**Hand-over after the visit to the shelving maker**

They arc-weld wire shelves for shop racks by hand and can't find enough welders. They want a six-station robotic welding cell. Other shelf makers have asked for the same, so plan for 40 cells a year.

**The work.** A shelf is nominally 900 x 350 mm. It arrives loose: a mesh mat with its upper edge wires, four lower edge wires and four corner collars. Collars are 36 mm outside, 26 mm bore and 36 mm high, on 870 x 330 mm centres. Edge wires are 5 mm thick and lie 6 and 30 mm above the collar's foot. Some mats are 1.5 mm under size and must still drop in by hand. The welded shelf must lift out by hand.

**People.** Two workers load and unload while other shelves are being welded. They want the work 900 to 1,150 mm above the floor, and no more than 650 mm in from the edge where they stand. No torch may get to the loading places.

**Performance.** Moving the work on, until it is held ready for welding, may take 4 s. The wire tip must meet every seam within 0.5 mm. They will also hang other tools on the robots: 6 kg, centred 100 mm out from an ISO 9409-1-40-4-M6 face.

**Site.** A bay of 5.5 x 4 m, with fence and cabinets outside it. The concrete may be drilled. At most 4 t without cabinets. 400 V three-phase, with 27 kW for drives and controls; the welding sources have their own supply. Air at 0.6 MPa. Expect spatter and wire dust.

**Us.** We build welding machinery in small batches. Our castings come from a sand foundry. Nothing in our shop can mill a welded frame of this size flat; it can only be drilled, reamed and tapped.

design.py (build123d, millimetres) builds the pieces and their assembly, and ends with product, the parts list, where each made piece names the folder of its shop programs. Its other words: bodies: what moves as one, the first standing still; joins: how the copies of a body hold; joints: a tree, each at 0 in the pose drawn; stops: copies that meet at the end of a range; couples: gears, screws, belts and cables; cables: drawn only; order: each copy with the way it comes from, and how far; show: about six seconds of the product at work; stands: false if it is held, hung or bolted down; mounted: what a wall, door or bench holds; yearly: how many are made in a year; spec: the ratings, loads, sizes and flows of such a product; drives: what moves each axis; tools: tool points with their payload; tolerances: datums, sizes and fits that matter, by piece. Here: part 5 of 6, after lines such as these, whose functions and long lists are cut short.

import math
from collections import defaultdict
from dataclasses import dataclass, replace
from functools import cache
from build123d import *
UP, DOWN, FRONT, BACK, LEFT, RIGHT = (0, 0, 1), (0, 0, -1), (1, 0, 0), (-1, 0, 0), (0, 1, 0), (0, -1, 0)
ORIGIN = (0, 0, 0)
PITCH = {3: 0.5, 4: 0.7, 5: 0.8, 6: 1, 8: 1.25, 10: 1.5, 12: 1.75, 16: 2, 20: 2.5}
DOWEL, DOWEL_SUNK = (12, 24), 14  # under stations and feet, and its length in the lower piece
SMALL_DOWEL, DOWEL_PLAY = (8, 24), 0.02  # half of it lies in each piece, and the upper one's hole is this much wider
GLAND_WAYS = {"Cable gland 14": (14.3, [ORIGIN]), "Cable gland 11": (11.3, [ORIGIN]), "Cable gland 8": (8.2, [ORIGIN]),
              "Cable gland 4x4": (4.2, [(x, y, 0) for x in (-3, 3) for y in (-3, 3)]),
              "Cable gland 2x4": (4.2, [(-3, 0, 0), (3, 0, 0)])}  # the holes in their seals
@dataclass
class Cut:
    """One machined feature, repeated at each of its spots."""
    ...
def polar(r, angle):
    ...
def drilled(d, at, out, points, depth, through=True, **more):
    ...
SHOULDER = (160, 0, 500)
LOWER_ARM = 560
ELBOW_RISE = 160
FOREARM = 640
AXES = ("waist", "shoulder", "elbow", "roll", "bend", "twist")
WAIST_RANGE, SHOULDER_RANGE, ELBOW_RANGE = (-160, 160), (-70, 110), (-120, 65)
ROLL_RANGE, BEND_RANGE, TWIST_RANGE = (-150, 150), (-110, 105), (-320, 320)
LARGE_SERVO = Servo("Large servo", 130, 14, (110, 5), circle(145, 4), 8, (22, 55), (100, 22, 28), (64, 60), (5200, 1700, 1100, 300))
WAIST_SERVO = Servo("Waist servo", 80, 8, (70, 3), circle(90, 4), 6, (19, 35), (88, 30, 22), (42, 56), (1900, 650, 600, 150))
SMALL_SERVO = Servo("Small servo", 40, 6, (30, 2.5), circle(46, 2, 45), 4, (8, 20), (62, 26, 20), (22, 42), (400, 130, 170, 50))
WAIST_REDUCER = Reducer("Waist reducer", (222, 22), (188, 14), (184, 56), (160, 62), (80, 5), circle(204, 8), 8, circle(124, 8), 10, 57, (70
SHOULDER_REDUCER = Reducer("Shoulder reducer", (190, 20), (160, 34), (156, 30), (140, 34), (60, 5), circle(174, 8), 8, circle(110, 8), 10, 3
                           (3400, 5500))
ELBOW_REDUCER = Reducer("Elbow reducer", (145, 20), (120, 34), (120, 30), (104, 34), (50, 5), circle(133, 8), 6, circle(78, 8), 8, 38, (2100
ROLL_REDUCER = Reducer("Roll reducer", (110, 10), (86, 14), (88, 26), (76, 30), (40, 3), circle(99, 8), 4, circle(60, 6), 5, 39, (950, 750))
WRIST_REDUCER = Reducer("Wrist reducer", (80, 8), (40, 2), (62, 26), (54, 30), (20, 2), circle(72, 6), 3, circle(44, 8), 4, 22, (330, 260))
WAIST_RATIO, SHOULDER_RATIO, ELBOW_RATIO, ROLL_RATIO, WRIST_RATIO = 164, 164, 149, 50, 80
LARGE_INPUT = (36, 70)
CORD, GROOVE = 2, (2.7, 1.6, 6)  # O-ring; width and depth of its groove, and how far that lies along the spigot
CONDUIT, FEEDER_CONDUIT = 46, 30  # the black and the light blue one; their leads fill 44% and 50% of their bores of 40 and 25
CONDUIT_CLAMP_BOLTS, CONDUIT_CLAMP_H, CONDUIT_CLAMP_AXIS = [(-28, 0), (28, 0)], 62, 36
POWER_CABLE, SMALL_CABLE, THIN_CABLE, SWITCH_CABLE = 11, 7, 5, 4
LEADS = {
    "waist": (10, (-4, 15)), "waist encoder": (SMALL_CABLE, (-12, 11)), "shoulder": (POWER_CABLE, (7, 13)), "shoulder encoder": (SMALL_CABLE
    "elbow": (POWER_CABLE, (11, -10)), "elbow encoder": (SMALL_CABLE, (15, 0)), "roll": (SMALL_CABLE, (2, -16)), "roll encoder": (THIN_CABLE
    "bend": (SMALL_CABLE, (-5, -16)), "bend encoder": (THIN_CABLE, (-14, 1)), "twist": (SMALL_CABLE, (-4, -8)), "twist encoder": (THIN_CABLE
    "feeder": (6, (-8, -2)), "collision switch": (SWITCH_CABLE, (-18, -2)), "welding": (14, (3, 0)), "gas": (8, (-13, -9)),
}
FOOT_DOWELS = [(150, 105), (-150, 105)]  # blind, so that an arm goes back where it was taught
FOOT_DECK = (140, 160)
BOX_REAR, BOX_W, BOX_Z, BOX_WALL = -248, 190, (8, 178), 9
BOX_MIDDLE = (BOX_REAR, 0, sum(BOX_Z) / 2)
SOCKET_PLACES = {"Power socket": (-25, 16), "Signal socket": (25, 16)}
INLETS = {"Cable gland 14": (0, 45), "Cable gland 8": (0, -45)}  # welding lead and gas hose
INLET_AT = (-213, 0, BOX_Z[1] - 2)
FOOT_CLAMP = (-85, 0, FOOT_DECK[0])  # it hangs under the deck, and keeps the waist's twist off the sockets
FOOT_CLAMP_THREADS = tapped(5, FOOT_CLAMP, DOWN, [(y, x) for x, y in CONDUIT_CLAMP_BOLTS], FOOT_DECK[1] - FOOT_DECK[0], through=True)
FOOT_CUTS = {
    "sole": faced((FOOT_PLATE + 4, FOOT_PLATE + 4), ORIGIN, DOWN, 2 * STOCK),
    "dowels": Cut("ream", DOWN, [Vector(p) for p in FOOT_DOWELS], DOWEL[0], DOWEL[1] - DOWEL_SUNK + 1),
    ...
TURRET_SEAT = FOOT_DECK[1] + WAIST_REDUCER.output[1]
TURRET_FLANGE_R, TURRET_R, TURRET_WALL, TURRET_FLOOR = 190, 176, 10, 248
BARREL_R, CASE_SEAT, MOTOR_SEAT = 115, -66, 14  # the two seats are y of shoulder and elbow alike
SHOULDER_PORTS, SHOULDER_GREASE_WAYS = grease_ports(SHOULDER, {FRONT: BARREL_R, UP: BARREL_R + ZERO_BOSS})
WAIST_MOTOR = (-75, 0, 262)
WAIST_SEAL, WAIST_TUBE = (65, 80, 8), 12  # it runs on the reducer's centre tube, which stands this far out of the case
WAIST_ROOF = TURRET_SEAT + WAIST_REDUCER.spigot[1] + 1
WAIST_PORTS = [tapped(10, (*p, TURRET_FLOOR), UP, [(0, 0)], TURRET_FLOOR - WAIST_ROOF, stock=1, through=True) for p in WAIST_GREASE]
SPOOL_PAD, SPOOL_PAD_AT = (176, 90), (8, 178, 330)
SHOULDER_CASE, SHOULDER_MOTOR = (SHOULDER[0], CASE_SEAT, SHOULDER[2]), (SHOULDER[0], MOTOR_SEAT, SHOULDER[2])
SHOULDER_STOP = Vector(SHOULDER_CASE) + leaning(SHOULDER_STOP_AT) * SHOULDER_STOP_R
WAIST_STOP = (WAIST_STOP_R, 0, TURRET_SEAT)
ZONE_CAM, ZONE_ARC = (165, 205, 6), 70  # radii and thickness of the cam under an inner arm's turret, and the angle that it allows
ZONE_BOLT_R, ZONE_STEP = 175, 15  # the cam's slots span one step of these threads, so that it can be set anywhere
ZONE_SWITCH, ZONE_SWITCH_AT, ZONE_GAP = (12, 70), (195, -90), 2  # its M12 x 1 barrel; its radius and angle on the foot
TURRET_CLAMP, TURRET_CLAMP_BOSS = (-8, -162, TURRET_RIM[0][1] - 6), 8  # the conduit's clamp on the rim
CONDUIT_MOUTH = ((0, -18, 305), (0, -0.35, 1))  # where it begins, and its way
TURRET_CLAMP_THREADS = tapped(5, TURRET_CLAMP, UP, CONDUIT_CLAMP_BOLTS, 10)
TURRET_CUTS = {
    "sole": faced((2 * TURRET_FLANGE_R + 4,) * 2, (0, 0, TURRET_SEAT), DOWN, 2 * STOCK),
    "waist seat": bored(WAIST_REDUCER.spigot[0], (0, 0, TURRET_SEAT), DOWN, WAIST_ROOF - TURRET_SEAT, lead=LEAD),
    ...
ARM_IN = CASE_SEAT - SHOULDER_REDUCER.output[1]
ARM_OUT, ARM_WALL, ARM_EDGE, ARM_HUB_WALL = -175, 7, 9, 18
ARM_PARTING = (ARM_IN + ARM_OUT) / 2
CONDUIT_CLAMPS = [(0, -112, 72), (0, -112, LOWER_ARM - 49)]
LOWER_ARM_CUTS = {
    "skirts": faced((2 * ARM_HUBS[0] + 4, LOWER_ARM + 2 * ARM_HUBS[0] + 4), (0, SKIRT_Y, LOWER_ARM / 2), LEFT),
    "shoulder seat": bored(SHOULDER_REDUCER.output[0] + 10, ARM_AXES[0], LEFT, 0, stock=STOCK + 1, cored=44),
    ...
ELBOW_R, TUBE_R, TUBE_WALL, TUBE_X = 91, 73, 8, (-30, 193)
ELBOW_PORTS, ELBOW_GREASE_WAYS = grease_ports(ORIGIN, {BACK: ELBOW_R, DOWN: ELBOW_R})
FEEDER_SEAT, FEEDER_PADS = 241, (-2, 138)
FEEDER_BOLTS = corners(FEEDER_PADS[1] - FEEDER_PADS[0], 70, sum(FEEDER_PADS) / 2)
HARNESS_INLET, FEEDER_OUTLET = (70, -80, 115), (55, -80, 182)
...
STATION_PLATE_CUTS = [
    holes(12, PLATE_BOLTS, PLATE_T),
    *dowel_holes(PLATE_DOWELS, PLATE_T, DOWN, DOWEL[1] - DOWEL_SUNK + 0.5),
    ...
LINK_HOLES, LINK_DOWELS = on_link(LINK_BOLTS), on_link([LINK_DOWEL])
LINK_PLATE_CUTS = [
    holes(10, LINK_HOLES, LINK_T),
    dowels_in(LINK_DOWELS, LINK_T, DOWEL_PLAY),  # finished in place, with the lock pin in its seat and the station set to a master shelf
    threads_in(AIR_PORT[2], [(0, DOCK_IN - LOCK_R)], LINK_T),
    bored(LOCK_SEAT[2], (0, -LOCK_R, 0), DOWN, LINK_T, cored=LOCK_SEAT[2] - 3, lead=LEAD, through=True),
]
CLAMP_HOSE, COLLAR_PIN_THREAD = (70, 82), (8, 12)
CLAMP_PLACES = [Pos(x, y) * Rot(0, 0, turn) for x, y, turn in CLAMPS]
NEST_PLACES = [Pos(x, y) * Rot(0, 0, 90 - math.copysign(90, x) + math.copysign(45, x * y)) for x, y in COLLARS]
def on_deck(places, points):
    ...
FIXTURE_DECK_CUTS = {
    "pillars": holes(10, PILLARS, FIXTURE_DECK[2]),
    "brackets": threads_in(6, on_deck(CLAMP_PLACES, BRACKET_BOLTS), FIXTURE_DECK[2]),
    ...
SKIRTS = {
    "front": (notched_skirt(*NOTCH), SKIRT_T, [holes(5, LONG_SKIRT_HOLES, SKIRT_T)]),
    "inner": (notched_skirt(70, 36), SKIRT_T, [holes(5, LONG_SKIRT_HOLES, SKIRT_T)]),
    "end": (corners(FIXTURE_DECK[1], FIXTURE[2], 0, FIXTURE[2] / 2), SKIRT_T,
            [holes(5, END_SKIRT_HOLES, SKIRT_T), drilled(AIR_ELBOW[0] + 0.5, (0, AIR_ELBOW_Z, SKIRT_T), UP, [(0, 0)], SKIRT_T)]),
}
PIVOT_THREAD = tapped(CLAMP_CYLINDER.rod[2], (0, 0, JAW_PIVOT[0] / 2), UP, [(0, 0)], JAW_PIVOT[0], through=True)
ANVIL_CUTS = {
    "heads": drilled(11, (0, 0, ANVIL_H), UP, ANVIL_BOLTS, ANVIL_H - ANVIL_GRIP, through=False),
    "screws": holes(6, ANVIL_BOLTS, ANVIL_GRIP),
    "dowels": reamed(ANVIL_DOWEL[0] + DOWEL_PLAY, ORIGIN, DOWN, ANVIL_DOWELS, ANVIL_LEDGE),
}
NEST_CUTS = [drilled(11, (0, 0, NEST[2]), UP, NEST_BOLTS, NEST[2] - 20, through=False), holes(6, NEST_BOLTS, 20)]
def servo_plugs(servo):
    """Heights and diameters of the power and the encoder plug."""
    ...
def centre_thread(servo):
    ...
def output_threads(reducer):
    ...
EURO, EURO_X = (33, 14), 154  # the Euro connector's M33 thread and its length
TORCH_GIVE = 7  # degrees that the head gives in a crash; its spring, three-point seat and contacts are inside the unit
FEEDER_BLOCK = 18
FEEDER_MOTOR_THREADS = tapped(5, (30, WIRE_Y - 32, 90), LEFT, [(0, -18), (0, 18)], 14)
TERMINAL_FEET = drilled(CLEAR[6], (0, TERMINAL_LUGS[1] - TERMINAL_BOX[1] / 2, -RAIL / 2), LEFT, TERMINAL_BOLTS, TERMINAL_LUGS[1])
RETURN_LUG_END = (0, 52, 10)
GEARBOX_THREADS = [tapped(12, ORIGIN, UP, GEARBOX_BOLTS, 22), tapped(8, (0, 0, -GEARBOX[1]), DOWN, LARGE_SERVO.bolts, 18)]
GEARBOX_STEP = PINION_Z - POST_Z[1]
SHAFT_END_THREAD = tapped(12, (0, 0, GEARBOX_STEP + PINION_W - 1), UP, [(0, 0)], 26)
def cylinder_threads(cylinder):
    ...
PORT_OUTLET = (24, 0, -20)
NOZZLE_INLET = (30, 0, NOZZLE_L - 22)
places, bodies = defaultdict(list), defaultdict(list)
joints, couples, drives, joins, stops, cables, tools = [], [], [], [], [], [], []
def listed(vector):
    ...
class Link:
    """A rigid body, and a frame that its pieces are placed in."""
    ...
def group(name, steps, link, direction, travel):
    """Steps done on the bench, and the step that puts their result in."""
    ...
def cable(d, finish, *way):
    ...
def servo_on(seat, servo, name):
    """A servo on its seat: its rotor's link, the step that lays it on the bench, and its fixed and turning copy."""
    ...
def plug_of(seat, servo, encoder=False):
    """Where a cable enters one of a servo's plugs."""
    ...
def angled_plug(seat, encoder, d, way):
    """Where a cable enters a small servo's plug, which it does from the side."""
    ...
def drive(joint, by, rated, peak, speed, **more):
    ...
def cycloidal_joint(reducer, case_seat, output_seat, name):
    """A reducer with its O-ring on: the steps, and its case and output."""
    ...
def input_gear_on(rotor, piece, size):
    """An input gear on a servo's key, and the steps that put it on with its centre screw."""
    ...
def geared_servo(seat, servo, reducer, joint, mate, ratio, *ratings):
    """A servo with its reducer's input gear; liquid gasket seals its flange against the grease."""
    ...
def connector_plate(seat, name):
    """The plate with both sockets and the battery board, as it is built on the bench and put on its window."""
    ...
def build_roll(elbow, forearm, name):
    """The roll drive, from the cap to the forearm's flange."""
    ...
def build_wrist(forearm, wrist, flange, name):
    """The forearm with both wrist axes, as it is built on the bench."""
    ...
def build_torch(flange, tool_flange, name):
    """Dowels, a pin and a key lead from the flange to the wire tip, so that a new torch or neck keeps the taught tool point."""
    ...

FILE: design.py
def build_wire_feed(turret, elbow, name):
    base = elbow.at(Pos(0, 0, FEEDER_SEAT))
    feeder, seats = base.at(Pos(0, 0, FEEDER_PLATE[3])), FEEDER_PLATE_CUTS["screws"]
    insulator, hood = base.put("Feeder plate"), base.put("Feeder hood")
    caps = [base.at(Pos(*p, FEEDER_PLATE[3] - 0.2)).put("Screw cap") for p in FEEDER_BOLTS]
    joins.extend([cap, insulator, "press"] for cap in caps)
    socket = base.at((FEEDER_PLATE[1] + HOOD_T, *SWITCH_SOCKET_AT), FRONT)
    hood_bench = [{"put": [hood]}, socket.fit("Switch socket", UP, 15), socket.at(Pos(0, 0, -HOOD_T - 3)).fit("Socket nut", DOWN, 12)]
    cable(SWITCH_CABLE, "black rubber", (feeder, (-22, -20, 70), (0.5, -1, -0.3)), (feeder, (40, -60, 25), FRONT), (socket, (0, 0, -10), UP))
    cable(SWITCH_CABLE, "black rubber", (socket, (0, 0, 30), UP), (feeder, (270, -25, 0), (1, 0.4, 0)), (feeder, (300, 25, 30), (-0.2, 0.3, 1)),
          (feeder, (EURO_X + 100, WIRE_Y, WIRE_Z - 20), (-0.6, 0, 0.8)))
    steps = [base.step(insulator, UP, 20), base.step([base.at(Pos(p)).put("Washer") for p in seats.spots], UP, 12),
             base.screws("M8x20", seats, WASHER[2], "Button screw"), base.step(caps, UP, 8),
             *group(f"{name} feeder", [{"put": [feeder.put("Feeder drive"), feeder.put("Feeder motor")]},
                                       feeder.screws("M5x30", FEEDER_MOTOR_THREADS, FEEDER_BLOCK)], feeder, UP, 20),
             base.screws("M6x20", FEEDER_PLATE_CUTS["feeder"], 6), *group(f"{name} hood", hood_bench, base, UP, 270),
             *[base.screws("M5x12", FEEDER_PLATE_CUTS[edge], HOOD_T) for edge in ("side", "front")],
             feeder.at((EURO_X, WIRE_Y, WIRE_Z), FRONT).fit("Torch plug", UP, 30)]
    post = turret.at((0, SPOOL_PAD_AT[1] + POST_T, 0), RIGHT)
    spindle, guide = post.at((*SPOOL_AT, 0), DOWN), post.at((SPOOL_AT[0], GUIDE_Z, 0), DOWN, 90)
    fixed = spindle.put("Spool spindle")
    hub = spindle.hinge(f"{name} spool")
    joints[-1]["holds_by"] = [turning := hub.put("Spool hub"), fixed]
    reel = hub.at(Pos(0, 0, SPINDLE_COLLAR))
    bench = [{"put": [post.put("Spool post")]}, spindle.step([fixed, turning], UP, 20), post.screws("M16x30", SPOOL_POST_CUTS[1]),
             guide.fit("Wire guide", UP, 20), post.screws("M8x25", SPOOL_POST_CUTS[2]), guide.screws("M8x16", WIRE_GUIDE_CUTS[2], lock=False)]
    steps += [*group(f"{name} spool post", bench, turret, LEFT, 30), turret.screws("M8x16", TURRET_CUTS["spool post"], POST_T),
              reel.step([reel.put("Spool"), reel.put("Wire coil")], UP, 120), reel.at(Pos(0, 0, SPOOL[1])).fit("Hub nut", UP, 15)]
    return steps, feeder


def zone_cam(turret, zone):
    """The cam under a turret, on the two threads that its slots reach."""
    if zone is None:
        return []
    middle, z = ZONE_SWITCH_AT[1] - zone - ZONE_ARC / 2, TURRET_SEAT - ZONE_CAM[2]
    threads = [Vector(*polar(ZONE_BOLT_R, (round(middle / ZONE_STEP) + k) * ZONE_STEP), z) for k in (-1, 1)]
    return [turret.at(Pos(0, 0, z), turn=middle).fit("Zone cam", DOWN, 15), turret.screws("M5x16", Cut("drill", DOWN, threads, 0))]


def build_arm(name, stand, seat):
    """One arm, from its turret down to its foot and out to its torch."""
    arm = ARMS[name]
    angles, foot = arm.pose, Link("frame", Pos(*arm.at, stand) * Rot(0, 0, arm.turn))
    turret = foot.at(Pos(0, 0, TURRET_SEAT)).hinge(f"{name} waist", UP, WAIST_RANGE, angles[0]).at(Pos(0, 0, -TURRET_SEAT))
    lower = turret.at(Pos(SHOULDER)).hinge(f"{name} shoulder", LEFT, SHOULDER_RANGE, angles[1])
    elbow = lower.at(Pos(0, 0, LOWER_ARM)).hinge(f"{name} elbow", LEFT, ELBOW_RANGE, angles[2])
    forearm = elbow.at(Pos(0, 0, ELBOW_RISE)).hinge(f"{name} roll", FRONT, ROLL_RANGE, angles[3])
    wrist = forearm.at(Pos(FOREARM, 0, 0)).hinge(f"{name} bend", LEFT, BEND_RANGE, angles[4])
    flange = wrist.at(Pos(WRIST, 0, 0)).hinge(f"{name} twist", FRONT, TWIST_RANGE, angles[5])
    stop_pin = lambda link, at, out: link.at(at, out).fit("Stop pin", UP, 42)
    motors = {"waist": turret.at(WAIST_MOTOR, DOWN), "shoulder": turret.at(SHOULDER_MOTOR, RIGHT, -90),
              "elbow": elbow.at((0, MOTOR_SEAT, 0), RIGHT, -90)}

    reducer, case, _ = cycloidal_joint(WAIST_REDUCER, turret.at((0, 0, TURRET_SEAT), DOWN), foot.at((0, 0, TURRET_SEAT), DOWN), turret.body)
    casing, lip_seal = turret.put("Turret"), turret.at((0, 0, WAIST_ROOF + WAIST_SEAL[2]), DOWN).put("Waist seal")
    joins.append([lip_seal, casing, "press"])
    steps = [{"put": [casing]}, turret.step(lip_seal, DOWN, 30), *reducer, turret.screws("M8x35", TURRET_CUTS["waist case"], WAIST_REDUCER.flange[1]),
             stop_pin(turret, WAIST_STOP, DOWN), *turret.plugs(WAIST_PORTS), *zone_cam(turret, arm.zone),
             foot.fit("Foot", DOWN, 80), foot.screws("M10x35", drilled(0, (0, 0, FOOT_DECK[0]), DOWN, WAIST_REDUCER.output_bolts, 0)),
             foot.at(FOOT_CLAMP, DOWN, 90).fit("Harness clamp", UP, 150), foot.screws("M5x70", FOOT_CLAMP_THREADS, CONDUIT_CLAMP_H),
             *connector_plate(foot.at(BOX_MIDDLE, BACK), name),
             foot.step([foot.at(Pos(INLET_AT) * Pos(*p)).put(piece) for piece, p in INLETS.items()], UP, 12),
             *geared_servo(motors["waist"], WAIST_SERVO, "Waist", turret.body, case, WAIST_RATIO, 314, 940, 202),
             turret.screws("M6x20", TURRET_CUTS["waist motor"], WAIST_SERVO.flange),
             turret.at(Pos(TURRET_CLAMP)).fit("Conduit clamp", UP, 20), turret.screws("M5x70", TURRET_CLAMP_THREADS, CONDUIT_CLAMP_H)]

    reducer, _, output = cycloidal_joint(SHOULDER_REDUCER, turret.at(SHOULDER_CASE, RIGHT), lower.at((0, CASE_SEAT, 0), RIGHT), lower.body)
    steps += [*reducer, turret.screws("M8x35", TURRET_CUTS["shoulder case"], SHOULDER_REDUCER.flange[1]),
              stop_pin(turret, SHOULDER_STOP, RIGHT),
              *geared_servo(motors["shoulder"], LARGE_SERVO, "Shoulder", lower.body, output, SHOULDER_RATIO, 627, 1500, 198),
              turret.screws("M8x30", TURRET_CUTS["motor"], LARGE_SERVO.flange), *turret.plugs(SHOULDER_PORTS),
              lower.fit("Lower arm", RIGHT, 60), lower.screws("M10x35",
                  drilled(0, (0, ARM_IN - ARM_HUB_WALL, 0), RIGHT, SHOULDER_REDUCER.output_bolts, 0))]

    housing = elbow.put("Elbow housing")
    reducer, _, output = cycloidal_joint(ELBOW_REDUCER, elbow.at((0, CASE_SEAT, 0), RIGHT), lower.at((0, CASE_SEAT, LOWER_ARM), RIGHT), elbow.body)
    roll, seal, motors["roll"] = build_roll(elbow, forearm, name)
    grommets = [elbow.at(at, RIGHT).put(piece) for piece, (at, _) in CONDUIT_PORTS.items()]
    joins.extend([each, housing, "press"] for each in (seal, *grommets))
    bench = [{"put": [housing]}, *reducer, elbow.screws("M6x35", ELBOW_CUTS["elbow case"], ELBOW_REDUCER.flange[1]),
             stop_pin(elbow, ELBOW_STOP, RIGHT),
             *geared_servo(motors["elbow"], LARGE_SERVO, "Elbow", elbow.body, output, -ELBOW_RATIO, 300, 750, 198),
             elbow.screws("M8x30", ELBOW_CUTS["motor"], LARGE_SERVO.flange),
             *elbow.plugs(ELBOW_PORTS), *roll, elbow.step(grommets, RIGHT, 20),
             elbow.step([elbow.at(at, LEFT).put(piece) for piece, at in ELBOW_GLANDS.items()], LEFT, 12)]
    steps += [*group(f"{name} elbow", bench, elbow, LEFT, 60),
              lower.screws("M8x35", drilled(0, (0, ARM_IN - ARM_HUB_WALL, LOWER_ARM), RIGHT, ELBOW_REDUCER.output_bolts, 0)),
              lower.step([lower.at(at, RIGHT).put("Conduit clamp") for at in CONDUIT_CLAMPS], RIGHT, 70),
              lower.screws("M5x70", LOWER_ARM_CUTS["clamp screws"], CONDUIT_CLAMP_H)]

    bench, wrist_motors, tool_flange = build_wrist(forearm, wrist, flange, name)
    steps += [*group(f"{name} forearm", bench, forearm, FRONT, 30),
              *forearm.sheltered_screws("M6x25", drilled(0, (FOREARM_SEAT + FOREARM_FLANGE[1], 0, 0), FRONT, ROLL_FLANGE_BOLTS, 0), UP)]
    feed, feeder = build_wire_feed(turret, elbow, name)
    wire_arm(arm, foot, turret, lower, elbow, forearm, flange, feeder, motors | wrist_motors)
    over_table = [[0, 0, 550]] if stand == ARM_SEAT_TOP else []
    return [locating_pins(foot, FOOT_DOWELS, seat), *group(f"arm {name}", steps + feed + build_torch(flange, tool_flange, name), foot, UP, 1700),
            *foot.sheltered_screws("M16x40", FOOT_CUTS["anchor seats"], FRONT, *over_table)]


def wire_waist(foot, turret, motors):
    """The leads run from the sockets and glands through the foot's clamp, and loose through the waist to its two motors and into the conduit."""
    (power_y, v), (signal_y, _) = SOCKET_PLACES.values()
    glands = dict(zip(("welding", "gas"), INLETS.values()))
    for lead, (d, (x, y)) in LEADS.items():
        axis, _, encoder = lead.partition(" ")
        if lead in glands:
            way = [(foot, (INLET_AT[0], glands[lead][1], INLET_AT[2] + z), DOWN) for z in (30, -10)]
        else:
            way = [(foot, (BOX_REAR + 10, (power_y if lead in AXES else signal_y) + 0.7 * y, BOX_MIDDLE[2] - v - 1.4 * x), FRONT)]
        way += [(foot, (FOOT_CLAMP[0], y, FOOT_CLAMP[2] - CONDUIT_CLAMP_AXIS - x), FRONT), (foot, (-56, y, FOOT_CLAMP[2] - CONDUIT_CLAMP_AXIS - x), FRONT),
                (foot, (x, y, FOOT_DECK[1]), UP), (turret, (x, y, TURRET_FLOOR + 4), UP)]
        if axis == "waist":
            way += [(turret, (-45, 75, 388) if encoder else (-38, 95, 330), BACK), plug_of(motors[axis], WAIST_SERVO, bool(encoder))]
        elif axis == "shoulder":
            way += [(turret, (15, 125 if encoder else 75, 430), (0, 0.3, 1)), plug_of(motors[axis], LARGE_SERVO, bool(encoder))]
        else:
            way.append((turret.at(*CONDUIT_MOUTH), (x, y + 2, 0), UP))
        cable(d, "black rubber", *way)


def wire_elbow(elbow, forearm, motors):
    """From the conduit's end to the elbow's motor, to the three small servos, and into the light blue conduit."""
    inlet = lambda u, w, depth=14: (elbow, Vector(HARNESS_INLET) + (u, depth, w), LEFT)
    for encoder, (d, place, (x, _, z)) in enumerate(zip((POWER_CABLE, SMALL_CABLE), ((5, -3), (14, -8)), ELBOW_GLANDS.values())):
        cable(d, "black rubber", inlet(*place, 17), (elbow, (x, 6, z), LEFT), (elbow, (x, 46, z), LEFT), (elbow, (40, 105 + 30 * encoder, 92), BACK),
              (elbow, (22 * encoder - 108, 100 + 45 * encoder, 62), (-0.7, 0, -0.7)), plug_of(motors["elbow"], LARGE_SERVO, encoder))
    for lead, place, (u, w) in (("welding", (-8, -8), (0, 5)), ("gas", (7, 7), (6, -5)), ("feeder", (15, 3), (-1, -8)),
                                ("collision switch", (13, 10), (-7, -5))):
        middle = (inlet(*place)[1] + FEEDER_OUTLET + (u, 0, w)) / 2
        cable(LEADS[lead][0], "black rubber", inlet(*place), (elbow, (middle.X, w - 30, middle.Z), (-0.2, 0, 1)),
              (elbow, Vector(FEEDER_OUTLET) + (u, 14, w), RIGHT))
    pass_z = ELBOW_RISE - ROLL_CABLE_PASS[1]

    def to_cap(v, w):
        return [inlet(-7 - w, 7 - v), (elbow, (50 + w, v - 32, 158), (-0.3, 0.4, 1)), (elbow, (6, v, pass_z + w), BACK), (elbow, (-50, v, pass_z + w), BACK)]

    for encoder, (d, place) in enumerate(((SMALL_CABLE, (0, 5)), (THIN_CABLE, (6, 4)))):
        x = TUBE_X[0] - ROLL_PLATE_T + servo_plugs(SMALL_SERVO)[encoder][0]
        cable(d, "black rubber", *to_cap(*place), (elbow, (x, 36, 170), (0, 0.2, -1)), angled_plug(motors["roll"], encoder, d, BACK))
    for side in (LEFT, RIGHT):
        s = side[1]
        for encoder, (d, in_pass, (v, w)) in enumerate(((SMALL_CABLE, (4 * s, -2), (4 * s, 0)), (THIN_CABLE, (0, -7) if s > 0 else (-6, 4), (0, 5 * s)))):
            plug = angled_plug(motors[side], encoder, d, FRONT)
            cable(d, "black rubber", *to_cap(*in_pass), (elbow, (-88, in_pass[0], pass_z + 7 + in_pass[1]), BACK),
                  (elbow, (w - 112, v, ELBOW_RISE + 20), DOWN), (elbow, (-88, v, ELBOW_RISE + w - 4), FRONT), (elbow, (-52, v, ELBOW_RISE + w), FRONT),
                  (forearm, (215, v, w), FRONT), (forearm, (295, v, w), FRONT),
                  (plug[0], (355 - WRIST_MOTORS[side], *plug[1][1:]), FRONT), plug)

def wire_arm(arm, foot, turret, lower, elbow, forearm, flange, feeder, motors):
    """The harness of one arm, its wire liner and its torch cable."""
    wire_waist(foot, turret, motors)
    wire_elbow(elbow, forearm, motors)
    clamps = [(lower, (0, y - CONDUIT_CLAMP_AXIS, z), UP) for _, y, z in CONDUIT_CLAMPS]
    cable(CONDUIT, "black rubber", (turret, *CONDUIT_MOUTH), (turret, Vector(TURRET_CLAMP) + (0, 0, CONDUIT_CLAMP_AXIS), RIGHT),
          (turret, (77, -254, 365), (1, 0, -0.25)), (lower, (24, -199, -57), (-0.1, 0.45, 0.9)), clamps[0],
          (lower, (0, ARM_PARTING, 170), UP), (lower, (0, ARM_PARTING, 420), UP), clamps[1], (lower, (-8, -176, 575), (0, -0.7, 0.7)),
          (elbow, (30, -185, 105), (0.65, 0.6, 0.45)), (elbow, Vector(HARNESS_INLET) - (0, 14, 0), LEFT), (elbow, Vector(HARNESS_INLET) + (0, 14, 0), LEFT))
    cable(FEEDER_CONDUIT, "light blue plastic", (elbow, Vector(FEEDER_OUTLET) + (0, 14, 0), RIGHT), (elbow, Vector(FEEDER_OUTLET) - (0, 10, 0), RIGHT),
          (elbow, (5, -140, 185), BACK), (elbow, (-130, -78, 115), (-1, -0.2, -0.15)), (elbow, (-235, -60, 210), UP), (feeder, (-130, -25, 50), FRONT),
          (feeder, (-16, -10, 75), FRONT))
    guide_y = SPOOL_PAD_AT[1] + POST_T + GUIDE_ROD[2]
    cable(7, "blue plastic", (turret, (SPOOL_AT[0], guide_y, GUIDE_Z - 10), UP), (turret, (SPOOL_AT[0], guide_y, GUIDE_Z + 14), UP),
          (turret, (-170, 225, 705), (-1, -0.25, 0.45)), (turret, arm.liner, (0.1, -0.2, 1)),
          (elbow, (-270, 60, 270), (0.7, -0.1, 0.7)), (feeder, (-125, WIRE_Y, WIRE_Z), FRONT))
    cable(1, "copper", (turret, (SPOOL_AT[0] + 95, guide_y, SPOOL_AT[1] + 85), (-0.66, 0, 0.75)), (turret, (SPOOL_AT[0], guide_y, GUIDE_Z - 10), UP))
    cable(18, "black rubber", (feeder, (EURO_X + 220, WIRE_Y, WIRE_Z), FRONT), *[(forearm, *bow) for bow in arm.torch_cable],
          (flange.at(TORCH_AT), ORIGIN, UP))


def weld(a, *others):
    joins.extend([a, b, "weld"] for b in others)  # MAG fillets


def air_cylinder(seat, size, name, joint, speed, pressure=AIR_PRESSURE):
    """A cylinder on its seat: its rod's link, and its two copies."""
    rod = seat.slide(joint, -size.home)
    copies = [seat.put(f"{name} cylinder"), rod.put(f"{name} piston rod")]
    force = round(pressure * math.pi * size.bore**2 / 4 * 0.9 - size.spring, -1)
    drive(joint, copies, force, force, speed)
    stops.append({"joint": joint, "at": size.home, "between": copies})
    return rod, copies


INDEX_PINS = {"lock": "Lock pin", "weld return 1": "Shoe insulator", "air dock": "Air nozzle", "weld return 2": "Shoe insulator"}  # round the base


def dowels(link, points, z, *held_by):
    """Small dowels, pressed into the pieces under them until their lower ends lie at z."""
    names = [link.at(Pos(*p, z)).put("Dowel 8x24") for p in points]
    joins.extend([name, piece, "press"] for name, piece in zip(names, held_by * len(points)))
    return link.step(names, UP, 25)


def locating_pins(link, points, held_by):
    """A round and a diamond pin in the face z = 0, which lie in line along x."""
    names = [link.at(Pos(*p, -DOWEL_SUNK)).put(pin) for p, pin in zip(points, ("Dowel 12x24", "Diamond pin"))]
    joins.extend([name, held_by, "press"] for name in names)
    return link.step(names, UP, 25)


def terminal_box(base):
    return base.at(Rot(0, 0, 360 * DOOR_FACET / FACETS)).at((0, -APOTHEM, SILL_Z + SILL + TERMINAL_BOX[1] / 2), RIGHT)


def build_outrigger(base, k, panel, arms):
    """An outrigger's plate with its cylinder and what that lifts to the table, and the lines that lead to them."""
    facet, (joint, tip) = base.at(Rot(0, 0, 360 * k / FACETS)), list(INDEX_PINS.items())[k // 2]
    top = facet.at(Pos(0, -LOCK_R, POST_Z[1]))
    seat = top.at(Pos(0, DOCK_IN if tip == "Air nozzle" else 0))
    rod, copies = air_cylinder(seat, LOCK_CYLINDER, "Lock", joint, 150)
    end = rod.at(Pos(0, 0, LOCK_CYLINDER.rod[1]))
    shelf_plate = top.put("Dock plate" if tip == "Air nozzle" else "Outrigger plate")
    bench = [{"put": [shelf_plate]}, seat.step(copies, DOWN, 70), seat.screws("M8x25", holes(LOCK_CYLINDER.screw, LOCK_CYLINDER.bolts, SHELF_PLATE[1])),
             end.fit(tip, UP, 20)]  # with thread lock
    through = lambda port, u, w: [(facet, (port[0] + u, -1100, port[1] + w + 15), LEFT), (facet, (port[0] + u, -APOTHEM, port[1] + w), LEFT)]
    to_floor = lambda port, u, w: [*through(port, u, w), (facet, (port[0] + u, -760 - 2 * w, 500), DOWN),
                                   (facet, (port[0] + u, -760 - 2 * w, 150), DOWN), (facet, (port[0] + u, -620, 10), LEFT)]
    for z, u in ((-14, -6), (14 - LOCK_CYLINDER.length, 6)):
        cable(6, "white plastic", (seat, (0, LOCK_CYLINDER.side / 2, z), LEFT), *to_floor(HOSE_PORT, u, -9))
    switches = HOSE_PORT if tip == "Shoe insulator" else LEAD_PORT
    gland = Vector(*TERMINAL_GLANDS["Cable gland 4x4"], -TERMINAL_BOX[2]) + GLAND_WAYS["Cable gland 4x4"][1][k // 2]
    cable(4, "grey plastic", (seat, (math.copysign(LOCK_CYLINDER.side / 2, switches[0]), 20, -35), (switches[0] / 150, 1, 0)), *through(switches, 0, 7),
          (facet, (switches[0], -790, 560), DOWN), (facet, (switches[0], -640, 310 - 6 * k), (0, 1, -0.3)),
          (terminal_box(base), gland - (0, 0, 110), UP), (terminal_box(base), gland, UP),
          (terminal_box(base), (*SOCKET_PLACES["Signal socket"], -10), UP))
    if tip == "Lock pin":
        guide = top.at(Pos(0, 0, SHELF_PLATE[1]))
        bench += [dowels(guide, GUIDE_DOWELS, -SMALL_DOWEL[1] / 2, shelf_plate), guide.fit("Lock guide", UP, 160), guide.screws("M8x25", LOCK_GUIDE_CUTS[0])]
    if tip == "Shoe insulator":
        socket = end.at(Pos(0, 0, INSULATOR[1]))
        ball = socket.ball(f"{joint} swivel", SWIVEL_BALL[1], SHOE_ROCK, after={joint: LOCK_CYLINDER.home}, holds_by="load")
        shoe = ball.at(Pos(0, 0, SWIVEL[1]))
        bench += [socket.step([socket.put("Swivel socket"), ball.put("Swivel ball")], UP, 20), shoe.fit("Return shoe", UP, 20)]
        for way, at in SHOE_LUGS.items():
            lug = shoe.at(at, way, -90)
            bench += [lug.fit("Return lug", UP, 15), shoe.screws("M8x16", RETURN_SHOE_CUTS[way]["lug"], RETURN_LUG_T)]
            cable(RETURN_CABLE, "black rubber", (lug, RETURN_LUG_END, LEFT), (top, (25 * way[0] - 40, 165, 30), (-0.4, 0.6, -0.7)),
                  *to_floor(LEAD_PORT, 8.5 * way[0], 0))
    if tip == "Air nozzle":
        cable(8, "blue plastic", (end, NOZZLE_INLET, FRONT), (top, (130, 125, 55), (0.2, 0.8, -0.7)), *to_floor(HOSE_PORT, 0, 7))
    grommets = [facet.at((x, -APOTHEM, z), RIGHT).put("Panel grommet") for x, z in (HOSE_PORT, LEAD_PORT)]
    joins.extend([grommet, panel, "snap"] for grommet in grommets)
    return [facet.step(grommets, RIGHT, 15), dowels(top, OUTRIGGER_DOWELS, -SMALL_DOWEL[1] / 2, *arms), *group(f"{joint} plate", bench, facet, UP, 90),
            top.screws("M8x25", holes(8, OUTRIGGER_BOLTS, SHELF_PLATE[1]))]


def build_base():
    base = Link("frame", Rot(0, 0, BASE_TURN))
    top = base.at(Pos(0, 0, POST_Z[1])).put("Top plate")
    facets = [base.at(Rot(0, 0, 360 * k / FACETS)) for k in range(FACETS)]
    corners_ = [facet.at(Rot(0, 0, HALF_FACET) * Pos(0, -POST_R)) for facet in facets]
    posts = [corner.at(Pos(0, 0, sum(POST_Z) / 2) * Rot(0, 90, 0)).put("Post") for corner in corners_]
    soles = [corner.at(Pos(0, 0, POST_Z[0] - SOLE_T)).put("Post sole") for corner in corners_]
    weld(top, *posts)
    beams = [base.at(Rot(0, 0, a) * Pos(0, -polar(BEAM_OFFSET, HALF_FACET)[1], DECK_TOP - DECK[2] - BEAM[1] / 2) * Rot(0, 0, 180)).put("Deck beam")
             for a in (90, 270)]
    deck = base.at(Pos(0, 0, DECK_TOP - DECK[2])).put("Arm deck")
    weld(deck, *beams)
    steps = [{"put": [top]}, base.step(posts, DOWN, 20), base.step(soles, DOWN, 20), base.step(beams, DOWN, 500), base.step(deck, UP, 200)]
    weld(beams[0], posts[0], posts[3])
    weld(beams[1], posts[4], posts[7])
    outriggers = []
    for k, facet in enumerate(facets):
        rail = facet.at(Pos(0, RAIL / 2 - APOTHEM, POST_Z[1] - RAIL / 2)).put("Door rail" if k == DOOR_FACET else "Top rail")
        sill = facet.at(Pos(0, RAIL / 2 - APOTHEM, SILL_Z + SILL / 2)).put("Door sill" if k == DOOR_FACET else "Sill")
        weld(posts[k], soles[k], rail, sill)
        weld(posts[k - 1], rail, sill)
        steps.append(facet.step([rail, sill], RIGHT, 80))
        if k != DOOR_FACET:
            panel = facet.at((0, -APOTHEM, 0), RIGHT).put("Panel" if k % 2 else "Outrigger panel")
            weld(panel, rail, sill)
            steps.append(facet.step(panel, RIGHT, 30))
        if k % 2 == 0:
            z, half = POST_Z[1] - RAIL / 2, (OUTRIGGER_W - RAIL) / 2
            arms = [facet.at(Pos(u, -APOTHEM - ARM_TUBE / 2, z) * Rot(0, 0, -90)).put(piece)
                    for u, piece in ((half, "Left outrigger arm"), (-half, "Right outrigger arm"))]
            end = facet.at(Pos(0, RAIL / 2 - OUTRIGGER_R, z)).put("Outrigger end")
            middle = (-APOTHEM - BRACE_RISE / 2 / math.tan(math.radians(BRACE_ANGLE)), POST_Z[1] - RAIL - BRACE_RISE / 2)
            braces = [facet.at(Pos(u, *middle) * Rot(0, 0, -90) * Rot(90, 0, 0) * Rot(0, 0, BRACE_ANGLE)).put("Brace") for u in (half, -half)]
            outriggers.append((k, panel, arms))
            weld(rail, *arms)
            weld(end, *arms)
            weld(sill, *braces)
            for arm, brace in zip(arms, braces):
                weld(arm, brace)
            steps += [facet.step(arms, RIGHT, 20), facet.step(end, RIGHT, 60), facet.step(braces, (0, -1, -1), 40)]
    feet = [[corner.at(Rot(0, 0, 180)).put("Anchor foot"), corner.put("Anchor foot stud")] if k in ANCHORED_POSTS else [corner.put("Levelling foot")]
            for k, corner in enumerate(corners_)]
    nuts = [corner.at(Pos(0, 0, POST_Z[0] - SOLE_T - 18)).put("Lock nut") for corner in corners_]
    for k, corner in enumerate(corners_):
        steps += group(f"foot {k + 1}", [{"put": feet[k]}, base.step(nuts[k], UP, 60)], base, DOWN, 45)
    steps = group("base", steps, base, UP, 50)

    for outrigger in outriggers:
        steps += build_outrigger(base, *outrigger)
    return base, steps


def build_table_drive(base, table):
    ring = base.at(Pos(0, 0, RING_Z))
    rings = [ring.put("Slewing outer ring"), table.at(Pos(0, 0, RING_Z)).put("Slewing inner ring")]
    seat = base.at(Pos(*GEARBOX_AT, POST_Z[1]))
    shaft = seat.at(Rot(0, 0, 180 / PINION_TEETH)).hinge("table pinion")
    gearbox = [seat.put("Gearbox case"), shaft.put("Gearbox output")]
    motor = seat.at(Pos(0, 0, -GEARBOX[1]) * Rot(0, 0, 90))
    rotor, bench, by = servo_on(motor, LARGE_SERVO, "table motor")
    sun, sun_steps = input_gear_on(rotor, "Gearbox input gear", LARGE_INPUT)
    pinion = shaft.at(Pos(0, 0, GEARBOX_STEP)).put("Table pinion")
    washer = shaft.at(Pos(0, 0, GEARBOX_STEP + PINION_W))
    couples.append({"follows": shaft.body, "drive": table.body, "ratio": RING_TEETH / PINION_TEETH, "between": [pinion, rings[1]]})
    couples.append({"follows": rotor.body, "drive": shaft.body, "ratio": GEARBOX_RATIO, "between": [sun, gearbox[1]], "unit": True})
    drive(table.body, by, 1900, 5400, 40, brake=True)
    box = terminal_box(base)
    glands = [box.at((*at, -TERMINAL_BOX[2]), DOWN).put(piece) for piece, at in TERMINAL_GLANDS.items()]
    for encoder, (d, socket, gland) in enumerate(zip((POWER_CABLE, SMALL_CABLE), SOCKET_PLACES.values(), TERMINAL_GLANDS.values())):
        cable(d, "black rubber", (box, (*socket, -10), DOWN), (box, (*gland, -TERMINAL_BOX[2]), DOWN), (box, (*gland, -TERMINAL_BOX[2] - 50), DOWN),
              (base, (-400 + 25 * encoder, 230, 400), RIGHT), plug_of(motor, LARGE_SERVO, encoder))
    jacks = [ring.at((*p, RING_BED - 20), DOWN).put("Set screw M10x20, thread lock") for p in JACK_SCREWS]
    bed = ring.put("Ring bed")
    guard = seat.at(Rot(0, 0, 180))
    door = base.at(Rot(0, 0, 360 * DOOR_FACET / FACETS)).at((0, -APOTHEM, 0), RIGHT)
    gear_motor = [{"put": gearbox}, *group(rotor.body, [bench, *sun_steps], motor, DOWN, 90),
                  seat.screws("M8x30", GEARBOX_THREADS[1], LARGE_SERVO.flange)]
    pinned_ring = [{"put": rings}, locating_pins(table.at(Pos(0, 0, PLATE_Z - CARRIER_T)), RING_DOWELS, rings[1])]  # on an anvil under the inner ring
    return [*group("table gear motor", gear_motor, base, DOWN, 100), seat.screws("M12x40", GEARBOX_THREADS[0], TOP_T),
            base.step(jacks, DOWN, 25), *group("slewing ring", pinned_ring, base, UP, 120),
            base.step(pinion, UP, 100),  # the ring is shifted to set their backlash
            washer.fit("End washer", UP, 20), shaft.screws("M12x30", SHAFT_END_THREAD, 7),
            {"put": [bed], "in_place": "poured"}, ring.screws("M16x90", holes(16, OUTER_BOLTS, RING_OUTER[3])),
            guard.fit("Pinion guard", UP, 120), *[base.at(Pos(0, 0, POST_Z[1])).screws("M5x12", cut, HOOD_T) for cut in GUARD_THREADS],
            *group("terminal box", [{"put": [box.put("Terminal box")]}, box.step(glands, DOWN, 12)], box, UP, 120), box.screws("M6x12", TERMINAL_FEET),
            *connector_plate(box, "table"), door.fit("Door", UP, 50), door.screws("M6x10", DOOR_HOLES, kind="Button screw")]


def air_plug(port, held_by):
    """The step that blanks an unused push-in port."""
    plug = port.put("Air plug")
    joins.append([plug, held_by, "press"])
    return port.step(plug, UP, 20)


def build_valve(floor, index, number):
    """A hand valve with its fittings and its hose from the manifold: the steps, and the outlet for each of its clamps."""
    at, clamps = VALVES[index], [k for k, each in enumerate(CLAMP_VALVES) if each == index]
    valve = floor.at(Pos(*at))
    inlet, outlet = [valve.at(Pos(port) * Rot(-90, 0, 0)) for port in (VALVE_INLET, VALVE_OUTLET)]
    body, fittings, outlets = valve.put("Hand valve"), [], [outlet]
    if clamps[0] not in DATUM_CLAMPS:
        fittings.append(inlet.put("Air regulator"))
        inlet = inlet.at(Pos(0, 0, AIR_REGULATOR[1]))
    if len(clamps) > 1:
        fittings.append(outlet.put("Air fork"))
        outlets = [outlet.at(Pos(*p, AIR_FORK[1])) for p in FORK_OUTLETS]
    joins.extend([fitting, body, "press"] for fitting in fittings)
    cable(6, "blue plastic", (inlet, ORIGIN, UP), (valve, (VALVE_INLET[0], 110, VALVE_INLET[2]), LEFT),
          (floor, (at[0] / 7, MANIFOLD_AT[1] - 70, 18), LEFT), (floor, (at[0] / 7, MANIFOLD_AT[1] - 15, 18), LEFT))
    if fittings:
        steps = group(f"valve {number}.{index + 1}", [{"put": [body]}, valve.step(fittings, LEFT, 20)], valve, RIGHT, 30 + AIR_REGULATOR[1])
    else:
        steps = [valve.step(body, RIGHT, 30)]
    return [*steps, valve.screws("M5x16", holes(5, VALVE_BOLTS, 6))], dict(zip(clamps, outlets))


def clamp_hose(outlet, deck, k):
    """From a hand valve to a clamp: through the deck at the sides, and by the elbow in the skirt at the ends."""
    at, place = VALVES[CLAMP_VALVES[k]], CLAMP_PLACES[k]
    clamp, start = deck.at(place), (outlet, ORIGIN, UP)
    if k < SIDE_CLAMPS:
        hole = (place * Pos(*CLAMP_HOSE, -75)).position
        run = Vector(hole.X - at[0], hole.Y + FIXTURE[1] / 2 - 60).normalized()
        cable(6, "white plastic", start, (deck, hole - run * 50, run), (clamp, (*CLAMP_HOSE, -25), UP), (clamp, (*CLAMP_HOSE, 15), UP),
              (clamp, (CLAMP_HOSE[0], CLAMP_CYLINDER.side / 2, 48), RIGHT))
    else:
        x, z, (_, rise, out) = FIXTURE[0] / 2 - abs(CLAMPS[k][0]), AIR_ELBOW_Z - FIXTURE[2], AIR_ELBOW_OUTLET
        cable(6, "white plastic", start, (clamp, (x - 90, 0, z - 10), (1, 0, 0.2)), (clamp, (x - AIR_ELBOW[1], 0, z), FRONT))
        cable(6, "black plastic", (clamp, (x + out, 0, z + rise), UP), (clamp, (BRACKET_X + BRACKET_T + CLAMP_CYLINDER.length, 0, 12), BACK))


def build_station(station, number):
    """A station plate with its fixture, as it is built on the bench; and the steps that load it."""
    floor = station.at(Pos(0, 0, PLATE_TOP))
    box = floor.at(Pos(0, FIXTURE_Y))
    deck = box.at(Pos(0, 0, FIXTURE[2]))
    deck_link = box.at(Pos(0, 0, PILLAR_H))
    station_plate, fixture_deck = station.at(Pos(0, 0, PLATE_Z)).put("Station plate"), deck_link.put("Fixture deck")
    pillars = [box.at(Pos(*p) * Rot(0, 0, 90 * k)).put("Pillar") for k, p in enumerate(PILLARS)]
    steps = [{"put": [station_plate]}, dowels(box, FIXTURE_DOWELS, -SMALL_DOWEL[1] / 2, station_plate), box.step(pillars, UP, 20),
             box.screws("M10x30", drilled(0, (0, 0, -PLATE_T), DOWN, PILLARS, 0)), dowels(deck_link, FIXTURE_DOWELS, -SMALL_DOWEL[1] / 2, *pillars[::2]),
             deck_link.step(fixture_deck, UP, 20), deck_link.screws("M10x30", FIXTURE_DECK_CUTS["pillars"])]
    for turn, piece, skirt, half in ((90, "End skirt", "end", 0), (270, "End skirt", "end", 0), (0, "Front skirt", "front", 1),
                                     (180, "Inner skirt", "inner", 1)):
        side = box.at(Rot(0, 0, turn)).at((0, -FIXTURE_DECK[half] / 2, 0), RIGHT)
        if skirt == "end":
            bench = [{"put": [side.put(piece)]}, side.at(Pos(0, AIR_ELBOW_Z, SKIRT_T)).fit("Air elbow", UP, 20),
                     side.at(Pos(0, AIR_ELBOW_Z, -3)).fit("Socket nut", DOWN, 20)]
            steps += group(f"end skirt {number}.{turn}", bench, side, UP, 20)
        else:
            steps.append(side.fit(piece, UP, 20))
        steps.append(side.screws("M5x10", SKIRTS[skirt][2][0], kind="Button screw"))
    outlets = {}
    for index in range(len(VALVES)):
        fitting, ports = build_valve(floor, index, number)
        steps += fitting
        outlets |= ports
    manifold = floor.at(Pos(*MANIFOLD_AT))
    block = manifold.put("Manifold")
    if number == STATIONS:  # its inlet takes the air unit's hose
        steps.append(manifold.step(block, UP, 20))
    else:
        steps += group(f"manifold {number}", [{"put": [block]}, air_plug(manifold.at(MANIFOLD_INLET, RIGHT), block)], manifold, UP, 20)
    steps.append(manifold.screws("M5x70", holes(5, MANIFOLD_BOLTS, 58)))
    pins = [deck.at(Pos(*p)).put("Collar pin") for p in COLLARS]
    steps.append(deck.step(pins, UP, 15))
    for place in NEST_PLACES:
        nest = deck.at(place)
        steps += [nest.fit("Corner nest", UP, 70), nest.screws("M6x30", NEST_CUTS[1])]
    anvils = [deck.at(place).put("Datum anvil" if k in DATUM_CLAMPS else "Clamp anvil") for k, place in enumerate(CLAMP_PLACES)]
    anvil_dowels = [deck.at(Pos(*p, -ANVIL_DOWEL[1] / 2)).put("Dowel 6x20") for p in on_deck(CLAMP_PLACES, ANVIL_DOWELS)]
    joins.extend([dowel, fixture_deck, "press"] for dowel in anvil_dowels)
    steps += [deck.step(anvil_dowels, UP, 15), deck.step(anvils, UP, 20),
              *[deck.at(place).screws("M6x30", ANVIL_CUTS["screws"]) for place in CLAMP_PLACES]]
    work, (x, y) = deck.at(Pos(0, 0, SHELF_LIFT)), COLLARS[0]
    shelf, collars = work.put("Shelf"), [work.at(Pos(*p)).put("Shelf collar") for p in COLLARS]
    wires = [work.at(Pos(0, v, WIRE_LEVELS[0])).put("Long edge wire") for v in (-y, y)]
    wires += [work.at(Pos(u, 0, WIRE_LEVELS[0]) * Rot(0, 0, 90)).put("End edge wire") for u in (-x, x)]
    joins.extend([*pair, "rests"] for pair in (*zip(collars, pins), *zip(wires[:2] + wires, anvils), *[(shelf, each) for each in anvils[:SIDE_CLAMPS]]))
    loading = [{"put": parts, "path": [[0, 0, 70], listed(Vector(station.way(RIGHT)) * 450)]} for parts in (collars, wires, [shelf])]
    for k, place in enumerate(CLAMP_PLACES):
        clamp = deck.at(place)
        seat = clamp.at((BRACKET_X + BRACKET_T, 0, CLAMP_AXIS), BACK)
        rod, copies = air_cylinder(seat, CLAMP_CYLINDER, "Clamp", f"clamp {number}.{k + 1}", 100, AIR_PRESSURE if k in DATUM_CLAMPS else LOW_PRESSURE)
        barrel = rod.at(Pos(0, 0, CLAMP_CYLINDER.rod[1] + JAW_PIVOT[0] / 2))
        pivot = barrel.put("Jaw pivot")  # set level, with thread lock
        rocker = barrel.hinge(f"jaw {number}.{k + 1}", FRONT, (-JAW_ROCK, JAW_ROCK), after={rod.body: CLAMP_CYLINDER.home}, holds_by="load")
        jaw = rocker.at(Pos(0, 0, -JAW[0] / 2)).put("Clamp jaw")
        clamp_hose(outlets[k], deck, k)
        stops.append({"joint": rod.body, "at": 0, "between": [jaw, shelf]})
        bench = [{"put": [clamp.put("Clamp bracket")]}, seat.step(copies, DOWN, 90),
                 seat.screws("M6x10", cylinder_threads(CLAMP_CYLINDER), BRACKET_T, "Button screw", slice(0, 4, 2)),
                 *group(f"jaw {number}.{k + 1}", [{"put": [jaw]}, barrel.step(pivot, FRONT, 85)], seat, UP, 20)]
        steps += [*group(rod.body, bench, deck, UP, 60), clamp.screws("M6x12", holes(6, BRACKET_BOLTS, BRACKET_T))]
    following = floor.at(Rot(0, 0, 360 / STATIONS))
    cable(8, "blue plastic", (manifold, MANIFOLD_RING[1], LEFT), (floor, (110, -840, 28), FRONT), (floor, (430, -780, 28), (0.87, 0.5, 0)),
          (following, (-110, -840, 28), FRONT), (following.at(Pos(*MANIFOLD_AT)), MANIFOLD_RING[0], RIGHT))  # the ring main
    if number == STATIONS:
        unit = station.at(Pos(*AIR_UNIT_AT, PLATE_Z))
        cable(8, "blue plastic", (unit, (-46, -20, -38), BACK), (floor, (*AIR_HOLE, -18), UP), (floor, (*AIR_HOLE, 10), UP),
              (floor, (250, -1250, 70), (-0.6, 0.8, 0)),
              (floor, (0, MANIFOLD_AT[1] - 70, 28), LEFT), (floor, (0, MANIFOLD_AT[1] - 15, 28), LEFT))
        steps += [unit.fit("Air unit", DOWN, 20), unit.screws("M5x12", drilled(0, (0, 0, -4), DOWN, AIR_UNIT_BOLTS, 0))]
    return steps, station_plate, loading


def join_air_port(link, number):
    """The supply main runs under the plates from port to port. One of its ends feeds the air unit, and the other is plugged."""
    (x, _, z), y = PORT_OUTLET, DOCK_IN - LOCK_R
    between, following = link.at(Rot(0, 0, 180 / STATIONS)), link.at(Rot(0, 0, 360 / STATIONS))
    if number != STATIONS - 1:
        cable(8, "blue plastic", (link, (x, y, z), FRONT), (link, (130, y + 45, z - 1), (1, 0.5, 0)), (between, (0, y + 70, z - 1), FRONT),
              (following, (-130, y + 45, z - 1), (1, -0.5, 0)), (following, (-x, y, z), FRONT))
    if number == STATIONS:
        unit = link.at(Rot(0, 0, -180 / STATIONS) * Pos(*AIR_UNIT_AT, -PLATE_T))
        cable(8, "blue plastic", (link, (-x, y, z), BACK), (link, (-62, y - 40, -9), RIGHT), (link, (-70, y - 125, -9), RIGHT),
              (unit, (110, -20, -30), (-1, -0.3, -0.2)), (unit, (46, -32, -38), BACK))


def build_table(table):
    carrier_link = table.at(Pos(0, 0, PLATE_Z - CARRIER_T))
    carrier = carrier_link.put("Carrier ring")
    plugs = [table.at(Pos(*p, PLATE_Z)).put("Access plug") for p in ACCESS_HOLES]
    joins.extend([plug, carrier, "press"] for plug in plugs)
    pins = [locating_pins(table.at(Pos(0, 0, PLATE_Z), turn=360 * k / STATIONS), PLATE_DOWELS, carrier) for k in range(STATIONS)]
    steps = [*group("carrier", [{"put": [carrier]}, *pins], table, UP, 30), carrier_link.screws("M16x45", CARRIER_CUTS[0]), table.step(plugs, UP, 15)]
    plates, loading = [], []
    for k in range(STATIONS):
        station = table.at(Rot(0, 0, 360 * k / STATIONS))
        bench, station_plate, work = build_station(station, k + 1)
        plates.append(station_plate)
        loading += work
        seat = station.at(Pos(0, 0, PLATE_Z))
        steps += [*group(f"station {k + 1}", bench, table, UP, 160), seat.screws("M12x30", STATION_PLATE_CUTS[0])]
    for k in range(STATIONS):
        link = table.at(Rot(0, 0, 360 * (k + 0.5) / STATIONS) * Pos(0, 0, PLATE_TOP))
        link_plate, seat = link.put("Link plate"), link.at(Pos(0, -LOCK_R, -LOCK_SEAT[1])).put("Lock seat")
        joins.append([seat, link_plate, "press"])
        dock = link.at(Pos(0, DOCK_IN - LOCK_R))
        port = dock.put("Air port")
        bench = [{"put": [link_plate]}, link.step(seat, DOWN, 20), dock.step(port, DOWN, 20)]
        if k + 1 == STATIONS - 1:
            bench.append(air_plug(dock.at(PORT_OUTLET, FRONT), port))
        steps += [dowels(link, LINK_DOWELS, -SMALL_DOWEL[1] / 2, plates[(k + 1) % STATIONS], plates[k]), {"group": f"link {k + 1}", "steps": bench},
                  {"put": [f"@link {k + 1}"], "path": [[0, 0, 60], listed(Vector(link.way(RIGHT)) * 450)]}, link.screws("M10x25", LINK_PLATE_CUTS[0])]
        join_air_port(link, k + 1)
    return steps, loading


def build_pedestal(name):
    floor = Link("frame", Pos(ARMS[name].at) * Rot(0, 0, ARMS[name].turn))
    sole, top = floor.put("Pedestal sole"), floor.at(Pos(0, 0, PEDESTAL_H - PEDESTAL_TOP[1])).put("Pedestal top")
    column = floor.at(Pos(0, 0, PEDESTAL_SOLE[1] + TUBES["column"][3] / 2) * Rot(0, 90, 0)).put("Column")
    fins = [floor.at(Rot(0, 0, 90 * k)).at((COLUMN[0] / 2, FIN_T / 2, PEDESTAL_SOLE[1]), RIGHT).put("Fin") for k in range(4)]
    for piece in (sole, top):
        weld(piece, column, *fins)
    weld(column, *fins)
    bench = [{"put": [sole]}, floor.step(column, UP, 20), floor.step(fins, UP, 520), floor.step(top, UP, 20)]
    return top, group(f"pedestal {name}", bench, floor, UP, 20)

def build_seat(name, base, number):
    """An inner arm's seat on the deck, and its zone switch."""
    top = Link("frame", Pos(*ARMS[name].at, ARM_SEAT_TOP) * Rot(0, 0, ARMS[name].turn))
    under, bracket, (_, t, h) = top.at(Pos(0, 0, -ARM_SEAT[2])), top.at(ZONE_PLACE), ZONE_BRACKET
    seat, jacks = under.put("Arm seat"), [under.at((*p, -20), DOWN).put("Set screw M10x20, thread lock") for p in SEAT_JACKS]
    switch = bracket.at(Pos(0, 0, ARM_SEAT_TOP - DECK_TOP + TURRET_SEAT - ZONE_CAM[2] - ZONE_GAP))
    bench = [{"put": [switch.put("Zone switch")]}, bracket.at(Pos(0, 0, h - t - 3)).fit("Socket nut", UP, 40), bracket.fit("Zone bracket", UP, 40),
             bracket.at(Pos(0, 0, h)).fit("Socket nut", UP, 35)]
    box, gland = terminal_box(base), Vector(*TERMINAL_GLANDS["Cable gland 2x4"], -TERMINAL_BOX[2]) + GLAND_WAYS["Cable gland 2x4"][1][number]
    (x, y), edge = under_feet([polar(*ZONE_SWITCH_AT)])[number], -DECK[1] / 2
    cable(SWITCH_CABLE, "yellow plastic", (switch, (0, 0, -ZONE_SWITCH[1] - 30), DOWN), (base, (x - 130, y - 50, DECK_TOP + 6), BACK),
          (base, (edge, y - 50, DECK_TOP + 6), BACK), (base, (edge - 50, y - 30, DECK_TOP - 70), (0, 0.4, -1)), (box, gland - (0, 0, 110), UP),
          (box, gland, UP), (box, (*SOCKET_PLACES["Signal socket"], -10), UP))
    return seat, [top.step(jacks, UP, 25), top.step(seat, UP, 30), {"put": [under.at(Pos(0, 0, -SEAT_BED)).put("Seat bed")], "in_place": "poured"},
                  under.screws("M16x40", PLATES["arm seat"][2][0]), *group(f"{name} zone switch", bench, top, UP, 30),
                  bracket.screws("M6x12", ZONE_BRACKET_CUTS[0])]


def build_cell():
    base, order = build_base()
    table = Link("frame", Pos(0, 0, RING_Z)).hinge("table", after=dict.fromkeys(INDEX_PINS, LOCK_CYLINDER.home)).at(Pos(0, 0, -RING_Z))
    order += build_table_drive(base, table)
    steps, loading = build_table(table)
    order += steps
    inner = [name for name, arm in ARMS.items() if arm.zone is not None]
    for name in reversed(ARMS):
        seat, steps = build_seat(name, base, inner.index(name)) if name in inner else build_pedestal(name)
        order += steps + build_arm(name, ARM_SEAT_TOP if name in inner else PEDESTAL_H, seat)
    return order + loading


order = build_cell()


def copies(piece, shape):
    return [place * shape for place in places[piece]]


def made(material, finish, **more):
    return {"material": material, "finish": finish, **more}


def thread(d, start, end, male=False, pitch=None):
    return {"male": male, "d": d, "pitch": pitch or PITCH[d], "from": list(start), "to": list(end)}


def threads_of(*cuts):
    return [thread(cut.d, p, p - Vector(cut.out) * cut.depth, pitch=cut.pitch) for cut in cuts for p in cut.spots]


def bought(name, finish, grams, *threads, material="steel", **more):
    return {"bought": name, "finish": finish, "material": material, "grams": grams, **({"threads": list(threads)} if threads else {}), **more}


ORANGE, BLACK, WHITE, YELLOW = "#d4663a paint", "#161616 paint", "#e6e6e2 paint", "#f8cf1c paint"
S235, AL_CAST, AL_BAR = "mild steel S235", "aluminium A356", "aluminium 6061-T6"
MADE = {
    "Foot": made("cast iron", BLACK),
    "Turret": made("cast iron", ORANGE),
    "Lower arm": made("ductile iron", ORANGE),
    **dict.fromkeys(["Elbow housing", "Rear cap", "Forearm", "Side cover", "Wrist body"], made(AL_CAST, ORANGE)),
    "Connector plate": made(S235, BLACK),
    "Battery board": made("FR4", "green plastic"),
    "Roll motor plate": made(AL_BAR, ORANGE),
    "Roll flange": made(AL_BAR, ORANGE),
    "Roll shaft": made("steel C45", "blackened steel"),
    **dict.fromkeys(["Roll pinion", "Roll wheel", "Table pinion", "Cross shaft", "Twist shaft"], made("alloy steel 42CrMo4", "blackened steel")),
    "Roll gear case": made(AL_BAR, "aluminium"),
    "Cable bush": made("acetal (POM)", "white plastic"),
    "Cable sleeve": made("stainless steel 304", "stainless steel"),
    "Wrist motor plate": made(S235, "zinc steel"),
    "Quill": made("aluminium 7075-T6", "aluminium"),
    "Tool flange": made("stainless steel 303", "stainless steel"),
    **dict.fromkeys(["Torch adapter", "Torch arm", "Torch clamp"], made(AL_BAR, BLACK)),
    "Feeder plate": made("phenolic laminate", "#d99a55 plastic"),
    "Feeder hood": made("stainless steel 304", "stainless steel"),
    "Spool post": made(S235, BLACK),
    "Wire guide": made("acetal (POM)", "white plastic"),
    **dict.fromkeys(["Top plate", "Post", "Top rail", "Sill", "Door rail", "Door sill", "Door", "Panel", "Outrigger panel", "Deck beam", "Arm deck",
                     "Left outrigger arm", "Right outrigger arm", "Outrigger end", "Brace", "Pedestal sole", "Pedestal top", "Column", "Fin"], made(S235, WHITE)),
    **dict.fromkeys(["Outrigger plate", "Dock plate", "Link plate", "Clamp bracket", "Clamp jaw", "Clamp anvil", "Corner nest"],
                    made(S235, "blackened steel")),
    "Jaw pivot": made("steel C45", "blackened steel", threads=threads_of(PIVOT_THREAD)),
    "Pinion guard": made("steel DC01", BLACK),
    "Post sole": made(S235, WHITE, threads=threads_of(*PLATES["post sole"][2])),
    "Lock guide": made("ductile iron", BLACK),
    **dict.fromkeys(["Lock pin", "Lock seat"], made("alloy steel 42CrMo4", "steel")),
    "Shoe insulator": made("phenolic laminate", "#d99a55 plastic", threads=threads_of(*INSULATOR_CUTS)),
    "Return shoe": made("brass C360", "brass", threads=[thread(SHOE_STUD[0], (0, 0, -3), (0, 0, -SHOE_STUD[1]), True),
                                                        *threads_of(*[side["lug"] for side in RETURN_SHOE_CUTS.values()])]),
    "Station plate": made(S235, BLACK),
    "Carrier ring": made(S235, "light grey paint"),
    "Pillar": made(S235, "zinc steel"),
    "Fixture deck": made(AL_BAR, "aluminium", threads=threads_of(FIXTURE_DECK_CUTS["pins"])),
    **dict.fromkeys(["Front skirt", "Inner skirt", "End skirt"], made("steel DC01", YELLOW)),
    "Collar pin": made("copper", "copper", threads=[thread(COLLAR_PIN_THREAD[0], (0, 0, -3), (0, 0, -COLLAR_PIN_THREAD[1]), True)]),
    "Datum anvil": made(S235, "blackened steel"),
    "Arm seat": made(S235, "blackened steel"),
    **dict.fromkeys(["Zone cam", "Zone bracket"], made(S235, "zinc steel")),
}

SERVO_NAMES = {
    LARGE_SERVO.name: "AC servo motor 400 V 1.5 kW 4.78 N m, 5500 rpm, 130 frame, with 24 V brake 8 N m and 17-bit absolute encoder",
    WAIST_SERVO.name: "AC servo motor 400 V 750 W 2.39 N m, 6000 rpm, 80 frame, with 24 V brake 2.5 N m and 17-bit absolute encoder",
    SMALL_SERVO.name: "AC servo motor 230 V 150 W 0.48 N m, 6000 rpm, 40 frame, with 24 V brake 0.5 N m and 17-bit absolute encoder",
}
REDUCER_NAMES = {
    WAIST_REDUCER.name: f"hollow cycloidal reducer size 50C with offset input, ratio {WAIST_RATIO}, with angular-contact main bearings and lip seals",
    SHOULDER_REDUCER.name: f"cycloidal reducer size 60N, ratio {SHOULDER_RATIO}, with angular-contact main bearings and lip seal",
    ELBOW_REDUCER.name: f"cycloidal reducer size 30N, ratio {ELBOW_RATIO}, with angular-contact main bearings and lip seal",
    ROLL_REDUCER.name: f"hollow strain wave reducer size 25, ratio {ROLL_RATIO}, with crossed-roller bearing and seals",
    WRIST_REDUCER.name: f"strain wave reducer size 17 with input shaft, ratio {WRIST_RATIO}, with crossed-roller bearing and seals",
}
GEARBOX_NAME, SLEWING_NAME = f"planetary gearbox 142 frame, ratio {GEARBOX_RATIO}", f"four-point ball slewing ring bearing 1600, internal gear module {RING_MODULE}, {RING_TEETH} teeth, with seals"
FEEDER_NAME, HUB_NAME, WIRE_NAME = "four-roll wire feeder with 24 V 80 W gear motor, gas solenoid and Euro socket", "spool hub with drag brake", "MIG wire 1.0 mm, 15 kg on a D270 spool"
NECK_NAME = "keyed MIG swan neck 35 degrees with union nut, contact tip and gas nozzle, 350 A"
TORCH_NAME = f"air-cooled robot MIG torch body 350 A with sprung head, {TORCH_GIVE} degrees, two-channel collision switch, flange and locating pin"
SWIVEL_NAME = f"ball swivel for thrust pads, M12 stud and M12 socket, {SHOE_ROCK} degrees"
ANCHOR_NAME = "bolt-down swivel levelling foot M20 x 125, pad 96 with anchor lug"
LEVELLER_THREAD = thread(LEVELLER[2], (0, 0, LEVELLER[1] + 12), (0, 0, LEVELLER[3]), True)
BOUGHT = {
    **{f"{s.name} {part}": bought(SERVO_NAMES[s.name], finish, grams, *threads_of(*[centre_thread(s)] * (part == "rotor" and s is not SMALL_SERVO)))
       for s in (LARGE_SERVO, WAIST_SERVO, SMALL_SERVO)
       for part, finish, grams in zip(("stator", "rotor", "brake", "encoder"), (BLACK, "steel", BLACK, "#202022 plastic"), s.grams)},
    **{f"{r.name} case": bought(REDUCER_NAMES[r.name], ORANGE if r in (SHOULDER_REDUCER, ELBOW_REDUCER) else "blackened steel", r.grams[0])
       for r in (WAIST_REDUCER, SHOULDER_REDUCER, ELBOW_REDUCER, ROLL_REDUCER, WRIST_REDUCER)},
    **{f"{r.name} output": bought(REDUCER_NAMES[r.name], "blackened steel", r.grams[1], *threads_of(output_threads(r)))
       for r in (WAIST_REDUCER, SHOULDER_REDUCER, ELBOW_REDUCER, ROLL_REDUCER, WRIST_REDUCER)},
    **{f"{r.name} O-ring": bought(f"O-ring {r.spigot[0] - 2 * GROOVE[1]:g} x {CORD} NBR", "black rubber", 2, material="rubber NBR")
       for r in (WAIST_REDUCER, SHOULDER_REDUCER, ELBOW_REDUCER)},
